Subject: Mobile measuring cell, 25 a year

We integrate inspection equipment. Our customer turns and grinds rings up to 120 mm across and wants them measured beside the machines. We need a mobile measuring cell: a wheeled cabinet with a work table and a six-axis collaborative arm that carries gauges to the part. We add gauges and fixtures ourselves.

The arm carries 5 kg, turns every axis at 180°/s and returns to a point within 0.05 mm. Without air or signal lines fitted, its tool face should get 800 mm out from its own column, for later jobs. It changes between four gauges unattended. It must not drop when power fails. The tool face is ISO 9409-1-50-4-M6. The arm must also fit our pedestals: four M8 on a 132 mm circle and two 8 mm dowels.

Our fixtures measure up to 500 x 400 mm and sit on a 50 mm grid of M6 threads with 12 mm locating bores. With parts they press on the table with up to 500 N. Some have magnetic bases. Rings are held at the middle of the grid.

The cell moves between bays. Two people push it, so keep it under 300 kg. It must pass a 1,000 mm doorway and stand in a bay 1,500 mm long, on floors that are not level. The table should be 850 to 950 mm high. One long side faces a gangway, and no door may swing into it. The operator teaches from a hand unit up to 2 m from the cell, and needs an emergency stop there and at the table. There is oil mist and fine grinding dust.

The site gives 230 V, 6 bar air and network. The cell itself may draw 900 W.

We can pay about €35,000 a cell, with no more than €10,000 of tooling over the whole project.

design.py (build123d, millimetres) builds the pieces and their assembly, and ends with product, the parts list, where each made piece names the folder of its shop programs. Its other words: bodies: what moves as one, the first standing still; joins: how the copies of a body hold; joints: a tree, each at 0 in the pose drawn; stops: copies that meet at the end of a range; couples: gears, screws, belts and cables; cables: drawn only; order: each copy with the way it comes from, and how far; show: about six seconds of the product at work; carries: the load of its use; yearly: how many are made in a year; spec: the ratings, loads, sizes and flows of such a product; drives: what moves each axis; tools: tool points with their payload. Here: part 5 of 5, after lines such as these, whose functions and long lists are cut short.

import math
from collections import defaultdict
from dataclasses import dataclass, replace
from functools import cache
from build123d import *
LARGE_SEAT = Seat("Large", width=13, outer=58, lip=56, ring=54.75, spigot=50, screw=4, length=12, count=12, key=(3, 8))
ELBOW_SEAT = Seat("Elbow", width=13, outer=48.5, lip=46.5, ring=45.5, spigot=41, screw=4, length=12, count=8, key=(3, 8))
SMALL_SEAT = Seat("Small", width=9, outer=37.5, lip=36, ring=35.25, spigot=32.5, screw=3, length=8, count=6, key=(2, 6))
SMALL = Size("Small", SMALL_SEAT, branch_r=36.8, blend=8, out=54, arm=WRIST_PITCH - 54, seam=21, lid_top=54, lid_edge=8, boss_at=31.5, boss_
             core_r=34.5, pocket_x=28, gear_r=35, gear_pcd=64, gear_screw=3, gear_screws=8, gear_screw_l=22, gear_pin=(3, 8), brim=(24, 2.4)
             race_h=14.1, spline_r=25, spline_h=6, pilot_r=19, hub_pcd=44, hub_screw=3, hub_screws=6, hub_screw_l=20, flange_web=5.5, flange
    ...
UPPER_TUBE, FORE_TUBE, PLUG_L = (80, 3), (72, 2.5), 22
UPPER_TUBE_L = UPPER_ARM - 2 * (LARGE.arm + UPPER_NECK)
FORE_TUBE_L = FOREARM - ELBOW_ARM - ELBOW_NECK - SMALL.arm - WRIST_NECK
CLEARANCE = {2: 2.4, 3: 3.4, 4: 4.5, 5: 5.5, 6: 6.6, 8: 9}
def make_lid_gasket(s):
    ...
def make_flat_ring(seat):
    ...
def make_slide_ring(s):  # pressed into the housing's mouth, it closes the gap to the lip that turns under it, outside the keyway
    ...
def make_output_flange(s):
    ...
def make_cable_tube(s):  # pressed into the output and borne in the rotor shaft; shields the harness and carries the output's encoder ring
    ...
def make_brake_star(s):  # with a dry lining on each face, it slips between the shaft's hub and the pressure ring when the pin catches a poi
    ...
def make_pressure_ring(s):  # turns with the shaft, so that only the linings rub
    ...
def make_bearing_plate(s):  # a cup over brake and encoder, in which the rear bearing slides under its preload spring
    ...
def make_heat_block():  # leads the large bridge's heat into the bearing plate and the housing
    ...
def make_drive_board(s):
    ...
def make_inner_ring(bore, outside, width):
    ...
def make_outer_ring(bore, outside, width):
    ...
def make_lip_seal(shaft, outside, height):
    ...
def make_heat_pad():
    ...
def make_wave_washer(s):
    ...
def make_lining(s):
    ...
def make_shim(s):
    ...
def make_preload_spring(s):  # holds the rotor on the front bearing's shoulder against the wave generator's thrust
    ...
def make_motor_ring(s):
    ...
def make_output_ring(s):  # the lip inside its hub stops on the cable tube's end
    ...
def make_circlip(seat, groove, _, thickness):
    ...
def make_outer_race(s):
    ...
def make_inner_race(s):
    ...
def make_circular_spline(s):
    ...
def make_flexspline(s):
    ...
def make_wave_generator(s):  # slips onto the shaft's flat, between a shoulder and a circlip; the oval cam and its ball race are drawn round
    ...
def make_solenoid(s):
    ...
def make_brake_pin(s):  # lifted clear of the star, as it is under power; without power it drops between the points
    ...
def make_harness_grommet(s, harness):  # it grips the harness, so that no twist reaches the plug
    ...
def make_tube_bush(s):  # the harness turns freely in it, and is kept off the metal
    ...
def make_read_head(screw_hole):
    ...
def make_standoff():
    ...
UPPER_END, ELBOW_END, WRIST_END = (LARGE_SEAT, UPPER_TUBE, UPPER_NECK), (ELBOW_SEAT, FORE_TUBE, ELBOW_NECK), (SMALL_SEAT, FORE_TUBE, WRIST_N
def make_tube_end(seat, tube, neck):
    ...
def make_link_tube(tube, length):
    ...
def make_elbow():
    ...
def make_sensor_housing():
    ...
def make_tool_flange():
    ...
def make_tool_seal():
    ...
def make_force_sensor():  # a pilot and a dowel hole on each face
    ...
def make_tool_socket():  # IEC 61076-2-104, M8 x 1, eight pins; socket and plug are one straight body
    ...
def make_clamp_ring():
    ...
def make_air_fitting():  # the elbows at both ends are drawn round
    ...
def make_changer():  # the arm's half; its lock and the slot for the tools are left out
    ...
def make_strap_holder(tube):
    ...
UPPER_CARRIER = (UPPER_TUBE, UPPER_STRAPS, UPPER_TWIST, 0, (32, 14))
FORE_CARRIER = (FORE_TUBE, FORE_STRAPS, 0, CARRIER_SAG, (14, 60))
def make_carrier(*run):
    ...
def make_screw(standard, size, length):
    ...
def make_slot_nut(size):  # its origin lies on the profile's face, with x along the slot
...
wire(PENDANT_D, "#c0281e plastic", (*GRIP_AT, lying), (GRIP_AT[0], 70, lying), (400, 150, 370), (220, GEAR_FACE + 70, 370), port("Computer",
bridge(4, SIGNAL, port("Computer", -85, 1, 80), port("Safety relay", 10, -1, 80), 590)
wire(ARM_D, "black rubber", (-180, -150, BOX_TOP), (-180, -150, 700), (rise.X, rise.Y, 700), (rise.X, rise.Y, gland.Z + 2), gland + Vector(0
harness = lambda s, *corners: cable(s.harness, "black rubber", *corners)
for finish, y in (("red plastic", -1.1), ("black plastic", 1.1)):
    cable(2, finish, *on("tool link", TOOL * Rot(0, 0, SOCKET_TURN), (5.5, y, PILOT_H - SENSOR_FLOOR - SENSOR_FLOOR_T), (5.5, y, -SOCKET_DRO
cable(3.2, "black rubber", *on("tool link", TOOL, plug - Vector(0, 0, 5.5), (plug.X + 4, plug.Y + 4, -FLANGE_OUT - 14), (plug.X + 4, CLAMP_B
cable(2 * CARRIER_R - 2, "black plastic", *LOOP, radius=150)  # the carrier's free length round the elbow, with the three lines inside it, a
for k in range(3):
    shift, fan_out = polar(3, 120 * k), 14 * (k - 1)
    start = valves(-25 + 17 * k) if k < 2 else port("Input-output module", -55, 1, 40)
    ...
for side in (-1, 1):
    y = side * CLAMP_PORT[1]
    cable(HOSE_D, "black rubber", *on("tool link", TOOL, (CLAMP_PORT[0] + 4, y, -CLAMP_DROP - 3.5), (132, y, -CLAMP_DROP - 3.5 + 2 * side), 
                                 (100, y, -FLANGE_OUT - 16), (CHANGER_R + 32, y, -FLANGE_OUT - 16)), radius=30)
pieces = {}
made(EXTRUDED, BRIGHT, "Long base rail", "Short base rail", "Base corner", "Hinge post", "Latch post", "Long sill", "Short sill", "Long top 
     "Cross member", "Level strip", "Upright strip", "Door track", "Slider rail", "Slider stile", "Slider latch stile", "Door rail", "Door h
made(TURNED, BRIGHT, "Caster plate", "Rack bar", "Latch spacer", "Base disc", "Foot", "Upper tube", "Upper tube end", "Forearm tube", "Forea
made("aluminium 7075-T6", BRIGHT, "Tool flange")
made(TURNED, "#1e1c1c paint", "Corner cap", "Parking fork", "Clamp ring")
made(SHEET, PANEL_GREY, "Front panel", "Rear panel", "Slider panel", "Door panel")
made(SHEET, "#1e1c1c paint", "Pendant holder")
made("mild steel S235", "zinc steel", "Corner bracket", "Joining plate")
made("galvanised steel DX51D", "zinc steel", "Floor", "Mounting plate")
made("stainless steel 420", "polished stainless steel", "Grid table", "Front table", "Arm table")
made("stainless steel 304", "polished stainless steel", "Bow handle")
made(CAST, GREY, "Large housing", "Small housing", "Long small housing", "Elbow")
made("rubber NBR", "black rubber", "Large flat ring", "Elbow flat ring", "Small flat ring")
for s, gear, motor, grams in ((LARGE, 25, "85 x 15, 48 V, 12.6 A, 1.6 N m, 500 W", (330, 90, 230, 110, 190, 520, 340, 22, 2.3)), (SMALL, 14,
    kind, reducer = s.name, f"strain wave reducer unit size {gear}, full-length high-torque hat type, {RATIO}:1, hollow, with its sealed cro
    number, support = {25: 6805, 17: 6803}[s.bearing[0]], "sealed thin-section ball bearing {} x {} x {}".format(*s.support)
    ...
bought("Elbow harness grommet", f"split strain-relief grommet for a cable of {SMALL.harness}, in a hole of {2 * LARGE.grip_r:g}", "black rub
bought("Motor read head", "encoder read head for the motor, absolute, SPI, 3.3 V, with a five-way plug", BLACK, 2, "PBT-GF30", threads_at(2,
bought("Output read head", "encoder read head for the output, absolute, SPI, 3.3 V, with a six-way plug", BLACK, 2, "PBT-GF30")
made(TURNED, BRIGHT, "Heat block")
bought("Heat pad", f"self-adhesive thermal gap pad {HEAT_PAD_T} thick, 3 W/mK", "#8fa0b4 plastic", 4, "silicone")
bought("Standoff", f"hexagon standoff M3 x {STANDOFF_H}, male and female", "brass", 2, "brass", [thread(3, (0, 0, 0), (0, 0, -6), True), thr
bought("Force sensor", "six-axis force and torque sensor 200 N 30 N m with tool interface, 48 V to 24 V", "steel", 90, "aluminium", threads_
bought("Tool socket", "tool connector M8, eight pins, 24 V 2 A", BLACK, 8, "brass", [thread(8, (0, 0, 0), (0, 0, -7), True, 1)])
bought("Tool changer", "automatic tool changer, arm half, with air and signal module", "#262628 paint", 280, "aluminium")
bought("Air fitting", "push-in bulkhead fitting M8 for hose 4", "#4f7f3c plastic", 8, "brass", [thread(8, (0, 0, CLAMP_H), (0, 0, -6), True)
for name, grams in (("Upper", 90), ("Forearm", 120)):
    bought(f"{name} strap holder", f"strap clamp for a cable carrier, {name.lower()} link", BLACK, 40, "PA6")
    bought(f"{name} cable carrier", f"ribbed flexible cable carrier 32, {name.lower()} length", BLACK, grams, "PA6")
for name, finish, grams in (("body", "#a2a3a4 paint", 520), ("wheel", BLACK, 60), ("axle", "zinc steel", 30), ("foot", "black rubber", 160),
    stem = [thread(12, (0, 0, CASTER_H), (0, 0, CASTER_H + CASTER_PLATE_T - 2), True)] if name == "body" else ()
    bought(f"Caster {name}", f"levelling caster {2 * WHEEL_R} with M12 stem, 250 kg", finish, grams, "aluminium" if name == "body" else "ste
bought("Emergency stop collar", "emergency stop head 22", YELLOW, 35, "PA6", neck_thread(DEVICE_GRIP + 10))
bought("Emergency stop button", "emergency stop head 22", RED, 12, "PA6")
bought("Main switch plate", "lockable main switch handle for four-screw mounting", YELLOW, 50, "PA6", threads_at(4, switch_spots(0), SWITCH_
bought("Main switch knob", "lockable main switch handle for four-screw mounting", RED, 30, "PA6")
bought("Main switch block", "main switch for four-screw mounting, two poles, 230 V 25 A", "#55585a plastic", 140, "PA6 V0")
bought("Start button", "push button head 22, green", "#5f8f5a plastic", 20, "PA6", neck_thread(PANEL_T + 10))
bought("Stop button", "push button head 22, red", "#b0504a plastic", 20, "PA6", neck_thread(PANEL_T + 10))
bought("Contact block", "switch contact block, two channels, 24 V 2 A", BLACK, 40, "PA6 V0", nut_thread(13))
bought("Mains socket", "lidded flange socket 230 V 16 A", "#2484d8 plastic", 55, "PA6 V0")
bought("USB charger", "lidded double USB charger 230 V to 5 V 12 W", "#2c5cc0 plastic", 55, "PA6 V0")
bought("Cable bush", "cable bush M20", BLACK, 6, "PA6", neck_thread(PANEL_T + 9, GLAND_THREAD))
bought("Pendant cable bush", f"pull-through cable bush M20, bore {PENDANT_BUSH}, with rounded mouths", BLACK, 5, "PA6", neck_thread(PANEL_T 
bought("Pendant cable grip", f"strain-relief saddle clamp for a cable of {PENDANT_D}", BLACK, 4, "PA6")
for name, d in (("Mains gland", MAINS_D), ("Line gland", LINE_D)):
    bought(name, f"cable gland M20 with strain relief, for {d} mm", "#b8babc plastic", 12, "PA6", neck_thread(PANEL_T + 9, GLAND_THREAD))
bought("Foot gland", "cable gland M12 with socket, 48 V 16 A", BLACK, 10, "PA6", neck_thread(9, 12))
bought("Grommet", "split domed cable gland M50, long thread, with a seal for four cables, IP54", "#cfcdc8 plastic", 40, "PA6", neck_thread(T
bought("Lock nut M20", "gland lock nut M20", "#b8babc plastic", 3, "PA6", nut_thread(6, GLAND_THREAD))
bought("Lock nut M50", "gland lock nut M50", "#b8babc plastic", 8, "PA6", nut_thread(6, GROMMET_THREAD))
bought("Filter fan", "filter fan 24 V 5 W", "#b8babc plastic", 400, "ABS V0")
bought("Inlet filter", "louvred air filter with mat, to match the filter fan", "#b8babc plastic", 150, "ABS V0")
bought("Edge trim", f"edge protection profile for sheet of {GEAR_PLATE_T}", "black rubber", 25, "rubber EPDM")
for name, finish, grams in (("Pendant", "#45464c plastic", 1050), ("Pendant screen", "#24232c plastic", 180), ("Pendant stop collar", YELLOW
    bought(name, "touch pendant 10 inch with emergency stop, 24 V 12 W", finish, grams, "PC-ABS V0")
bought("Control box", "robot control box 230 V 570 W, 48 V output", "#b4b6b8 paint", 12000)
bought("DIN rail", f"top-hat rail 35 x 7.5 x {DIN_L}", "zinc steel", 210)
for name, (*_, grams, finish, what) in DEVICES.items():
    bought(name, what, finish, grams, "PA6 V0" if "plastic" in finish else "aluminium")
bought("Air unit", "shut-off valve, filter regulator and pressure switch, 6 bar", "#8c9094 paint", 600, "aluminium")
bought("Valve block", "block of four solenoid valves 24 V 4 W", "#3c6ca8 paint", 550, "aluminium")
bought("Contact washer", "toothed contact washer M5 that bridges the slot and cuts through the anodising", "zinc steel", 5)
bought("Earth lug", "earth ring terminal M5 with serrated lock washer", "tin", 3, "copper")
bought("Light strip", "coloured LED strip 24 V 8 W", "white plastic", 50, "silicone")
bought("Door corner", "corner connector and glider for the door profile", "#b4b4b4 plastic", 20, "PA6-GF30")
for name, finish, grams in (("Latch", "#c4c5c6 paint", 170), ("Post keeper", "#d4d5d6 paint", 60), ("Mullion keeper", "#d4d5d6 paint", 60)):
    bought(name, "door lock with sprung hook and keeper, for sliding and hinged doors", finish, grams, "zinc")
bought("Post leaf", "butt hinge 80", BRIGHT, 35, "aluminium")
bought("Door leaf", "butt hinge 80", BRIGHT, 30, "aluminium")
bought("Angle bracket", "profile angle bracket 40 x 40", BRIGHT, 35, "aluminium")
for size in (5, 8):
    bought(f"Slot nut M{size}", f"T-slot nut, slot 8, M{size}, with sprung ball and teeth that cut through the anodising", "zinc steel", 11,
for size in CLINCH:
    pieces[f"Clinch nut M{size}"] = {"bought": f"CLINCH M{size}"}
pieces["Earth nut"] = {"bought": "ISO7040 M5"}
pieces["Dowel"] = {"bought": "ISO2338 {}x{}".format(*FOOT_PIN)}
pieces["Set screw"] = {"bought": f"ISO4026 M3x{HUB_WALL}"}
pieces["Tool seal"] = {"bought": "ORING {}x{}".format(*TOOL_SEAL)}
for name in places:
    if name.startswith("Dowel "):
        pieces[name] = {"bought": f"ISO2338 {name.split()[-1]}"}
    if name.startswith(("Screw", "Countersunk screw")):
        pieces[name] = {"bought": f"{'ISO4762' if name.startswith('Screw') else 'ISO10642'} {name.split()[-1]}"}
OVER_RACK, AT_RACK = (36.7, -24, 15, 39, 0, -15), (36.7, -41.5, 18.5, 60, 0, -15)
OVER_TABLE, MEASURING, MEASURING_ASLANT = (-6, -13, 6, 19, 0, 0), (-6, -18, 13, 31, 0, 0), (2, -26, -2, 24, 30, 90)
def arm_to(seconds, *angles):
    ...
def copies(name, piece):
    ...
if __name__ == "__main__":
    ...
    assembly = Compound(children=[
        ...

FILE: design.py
        *copies("Small bearing outer ring", make_outer_ring(*SMALL.bearing)),  # Small bearing outer ring
        *copies("Small bearing inner ring", make_inner_ring(*SMALL.bearing)),  # Small bearing inner ring
        *copies("Small lip seal", make_lip_seal(SMALL.bearing[0], *SMALL.seal)),  # Small lip seal
        *copies("Small brake star", make_brake_star(SMALL)),  # Small brake star
        *copies("Small wave washer", make_wave_washer(SMALL)),  # Small wave washer
        *copies("Small circlip", make_circlip(SMALL.brake_seat, *SMALL.clip)),  # Small circlip
        *copies("Small gear circlip", make_circlip(SMALL.wave_r, *SMALL.wave_clip)),  # Small gear circlip
        *copies("Small brake lining", make_lining(SMALL)),  # Small brake lining
        *copies("Small pressure ring", make_pressure_ring(SMALL)),  # Small pressure ring
        *copies("Small brake shim", make_shim(SMALL)),  # Small brake shim
        *copies("Small brake solenoid", make_solenoid(SMALL)),  # Small brake solenoid
        *copies("Small brake pin", make_brake_pin(SMALL)),  # Small brake pin
        *copies("Small motor encoder ring", make_motor_ring(SMALL)),  # Small motor encoder ring
        *copies("Small output encoder ring", make_output_ring(SMALL)),  # Small output encoder ring
        *copies("Small bearing plate", make_bearing_plate(SMALL)),  # Small bearing plate
        *copies("Small drive board", make_drive_board(SMALL)),  # Small drive board
        *copies("Small circular spline", make_circular_spline(SMALL)),  # Small circular spline
        *copies("Small flexspline", make_flexspline(SMALL)),  # Small flexspline
        *copies("Small wave generator", make_wave_generator(SMALL)),  # Small wave generator
        *copies("Small output bearing outer ring", make_outer_race(SMALL)),  # Small output bearing outer ring
        *copies("Small output bearing inner ring", make_inner_race(SMALL)),  # Small output bearing inner ring
        *copies("Small output flange", make_output_flange(SMALL)),  # Small output flange
        *copies("Small cable tube", make_cable_tube(SMALL)),  # Small cable tube
        *copies("Small tube bush", make_tube_bush(SMALL)),  # Small tube bush
        *copies("Small tube bearing outer ring", make_outer_ring(*SMALL.support)),  # Small tube bearing outer ring
        *copies("Small tube bearing inner ring", make_inner_ring(*SMALL.support)),  # Small tube bearing inner ring
        *copies("Small tube seal", make_lip_seal(SMALL.support[0], *SMALL.tube_seal)),  # Small tube seal
        *copies("Small slide ring", make_slide_ring(SMALL)),  # Small slide ring
        *copies("Small harness grommet", make_harness_grommet(SMALL, SMALL.harness)),  # Small harness grommet
        *copies("Small preload spring", make_preload_spring(SMALL)),  # Small preload spring
        *copies("Small lid gasket", make_lid_gasket(SMALL)),  # Small lid gasket
        *copies("Large flat ring", make_flat_ring(LARGE_SEAT)),  # Large flat ring
        *copies("Elbow flat ring", make_flat_ring(ELBOW_SEAT)),  # Elbow flat ring
        *copies("Small flat ring", make_flat_ring(SMALL_SEAT)),  # Small flat ring
        *copies("Motor read head", make_read_head(2)),  # Motor read head
        *copies("Output read head", make_read_head(CLEARANCE[2])),  # Output read head
        *copies("Standoff", make_standoff()),  # Standoff
        *copies("Heat block", make_heat_block()),  # Heat block
        *copies("Heat pad", make_heat_pad()),  # Heat pad
        *copies("Set screw", make_set_screw()),  # Set screw
        *copies("Upper tube", make_link_tube(UPPER_TUBE, UPPER_TUBE_L)),  # Upper tube
        *copies("Upper tube end", make_tube_end(*UPPER_END)),  # Upper tube end
        *copies("Elbow", make_elbow()),  # Elbow

        *copies("Forearm tube", make_link_tube(FORE_TUBE, FORE_TUBE_L)),  # Forearm tube
        *copies("Forearm elbow end", make_tube_end(*ELBOW_END)),  # Forearm elbow end
        *copies("Forearm wrist end", make_tube_end(*WRIST_END)),  # Forearm wrist end
        *copies("Sensor housing", make_sensor_housing()),  # Sensor housing
        *copies("Force sensor", make_force_sensor()),  # Force sensor
        *copies("Tool flange", make_tool_flange()),  # Tool flange
        *copies("Tool seal", make_tool_seal()),  # Tool seal
        *copies("Tool socket", make_tool_socket()),  # Tool socket
        *copies("Clamp ring", make_clamp_ring()),  # Clamp ring
        *copies("Air fitting", make_air_fitting()),  # Air fitting
        *copies("Tool changer", make_changer()),  # Tool changer
        *copies("Upper strap holder", make_strap_holder(UPPER_TUBE)),  # Upper strap holder
        *copies("Forearm strap holder", make_strap_holder(FORE_TUBE)),  # Forearm strap holder
        *copies("Upper cable carrier", make_carrier(*UPPER_CARRIER)),  # Upper cable carrier
        *copies("Forearm cable carrier", make_carrier(*FORE_CARRIER)),  # Forearm cable carrier
        *copies("Slot nut M5", make_slot_nut(5)),  # Slot nut M5
        *copies("Slot nut M8", make_slot_nut(8)),  # Slot nut M8
        *copies("Countersunk screw M3x8", make_screw("ISO10642", 3, 8)),  # Countersunk screw M3x8
        *copies("Countersunk screw M3x16", make_screw("ISO10642", 3, 16)),  # Countersunk screw M3x16
        *copies("Countersunk screw M4x12", make_screw("ISO10642", 4, 12)),  # Countersunk screw M4x12
        *copies("Countersunk screw M5x12", make_screw("ISO10642", 5, 12)),  # Countersunk screw M5x12
        *copies("Countersunk screw M5x20", make_screw("ISO10642", 5, 20)),  # Countersunk screw M5x20
        *copies("Countersunk screw M5x25", make_screw("ISO10642", 5, 25)),  # Countersunk screw M5x25
        *copies("Countersunk screw M5x70", make_screw("ISO10642", 5, 70)),  # Countersunk screw M5x70
        *copies("Screw M2x18", make_screw("ISO4762", 2, 18)),  # Screw M2x18
        *copies("Screw M2x20", make_screw("ISO4762", 2, 20)),  # Screw M2x20
        *copies("Screw M3x6", make_screw("ISO4762", 3, 6)),  # Screw M3x6
        *copies("Screw M3x8", make_screw("ISO4762", 3, 8)),  # Screw M3x8
        *copies("Screw M3x12", make_screw("ISO4762", 3, 12)),  # Screw M3x12
        *copies("Screw M3x20", make_screw("ISO4762", 3, 20)),  # Screw M3x20
        *copies("Screw M3x22", make_screw("ISO4762", 3, 22)),  # Screw M3x22
        *copies("Screw M4x8", make_screw("ISO4762", 4, 8)),  # Screw M4x8
        *copies("Screw M4x10", make_screw("ISO4762", 4, 10)),  # Screw M4x10
        *copies("Screw M4x12", make_screw("ISO4762", 4, 12)),  # Screw M4x12
        *copies("Screw M4x16", make_screw("ISO4762", 4, 16)),  # Screw M4x16
        *copies("Screw M4x20", make_screw("ISO4762", 4, 20)),  # Screw M4x20
        *copies("Screw M4x30", make_screw("ISO4762", 4, 30)),  # Screw M4x30
        *copies("Screw M4x35", make_screw("ISO4762", 4, 35)),  # Screw M4x35
        *copies("Screw M5x8", make_screw("ISO4762", 5, 8)),  # Screw M5x8
        *copies("Screw M5x14", make_screw("ISO4762", 5, 14)),  # Screw M5x14
        *copies("Screw M5x16", make_screw("ISO4762", 5, 16)),  # Screw M5x16
        *copies("Screw M6x10", make_screw("ISO4762", 6, 10)),  # Screw M6x10
        *copies("Screw M6x16", make_screw("ISO4762", 6, 16)),  # Screw M6x16
        *copies("Screw M6x25", make_screw("ISO4762", 6, 25)),  # Screw M6x25
        *copies("Screw M8x14", make_screw("ISO4762", 8, 14)),  # Screw M8x14
        *copies("Screw M8x16", make_screw("ISO4762", 8, 16)),  # Screw M8x16
        *copies("Screw M8x20", make_screw("ISO4762", 8, 20)),  # Screw M8x20
        *copies("Screw M8x25", make_screw("ISO4762", 8, 25)),  # Screw M8x25
        *copies("Screw M8x100", make_screw("ISO4762", 8, 100)),  # Screw M8x100
    ])

product = {
    "name": "Mobile measuring cell with a six-axis collaborative arm",
    "yearly": 25,
    "pieces": pieces,
    "bodies": dict(bodies),
    "joins": joins,
    "joints": joints,
    "stops": stops,
    "couples": couples,
    "drives": drives,  # at full reach, with the payload's centre 100 beyond the changer, the shoulder holds about 120 of its rated 129 N m
    "tools": [{"on": "Tool flange-1", "at": list(FACE.position), "payload_kg": 5}],
    "cables": cables,
    "order": with_groups(order),
    "show": [arm_to(1.2, *OVER_RACK), arm_to(0.6, *AT_RACK), arm_to(0.5, *OVER_RACK), arm_to(1.2, *OVER_TABLE), arm_to(0.5, *MEASURING), arm_to(0.8, *MEASURING_ASLANT),
             arm_to(1, 0, 0, 0, 0, 0, 0), {"move": {"front slider": SLIDE}, "seconds": 0.7}, {"move": {"front slider": 0}, "seconds": 0.5}],
    "carries": [{"on": ["Grid table-1"], "newtons": 500}],  # fixtures and parts
    "spec": {"grams": 250000, "volts": 230, "watts": 900, "mates": [["Tool flange-1", "PCD 50"], ["Foot-1", "PCD 132"]]},  # the watts are an estimate
}
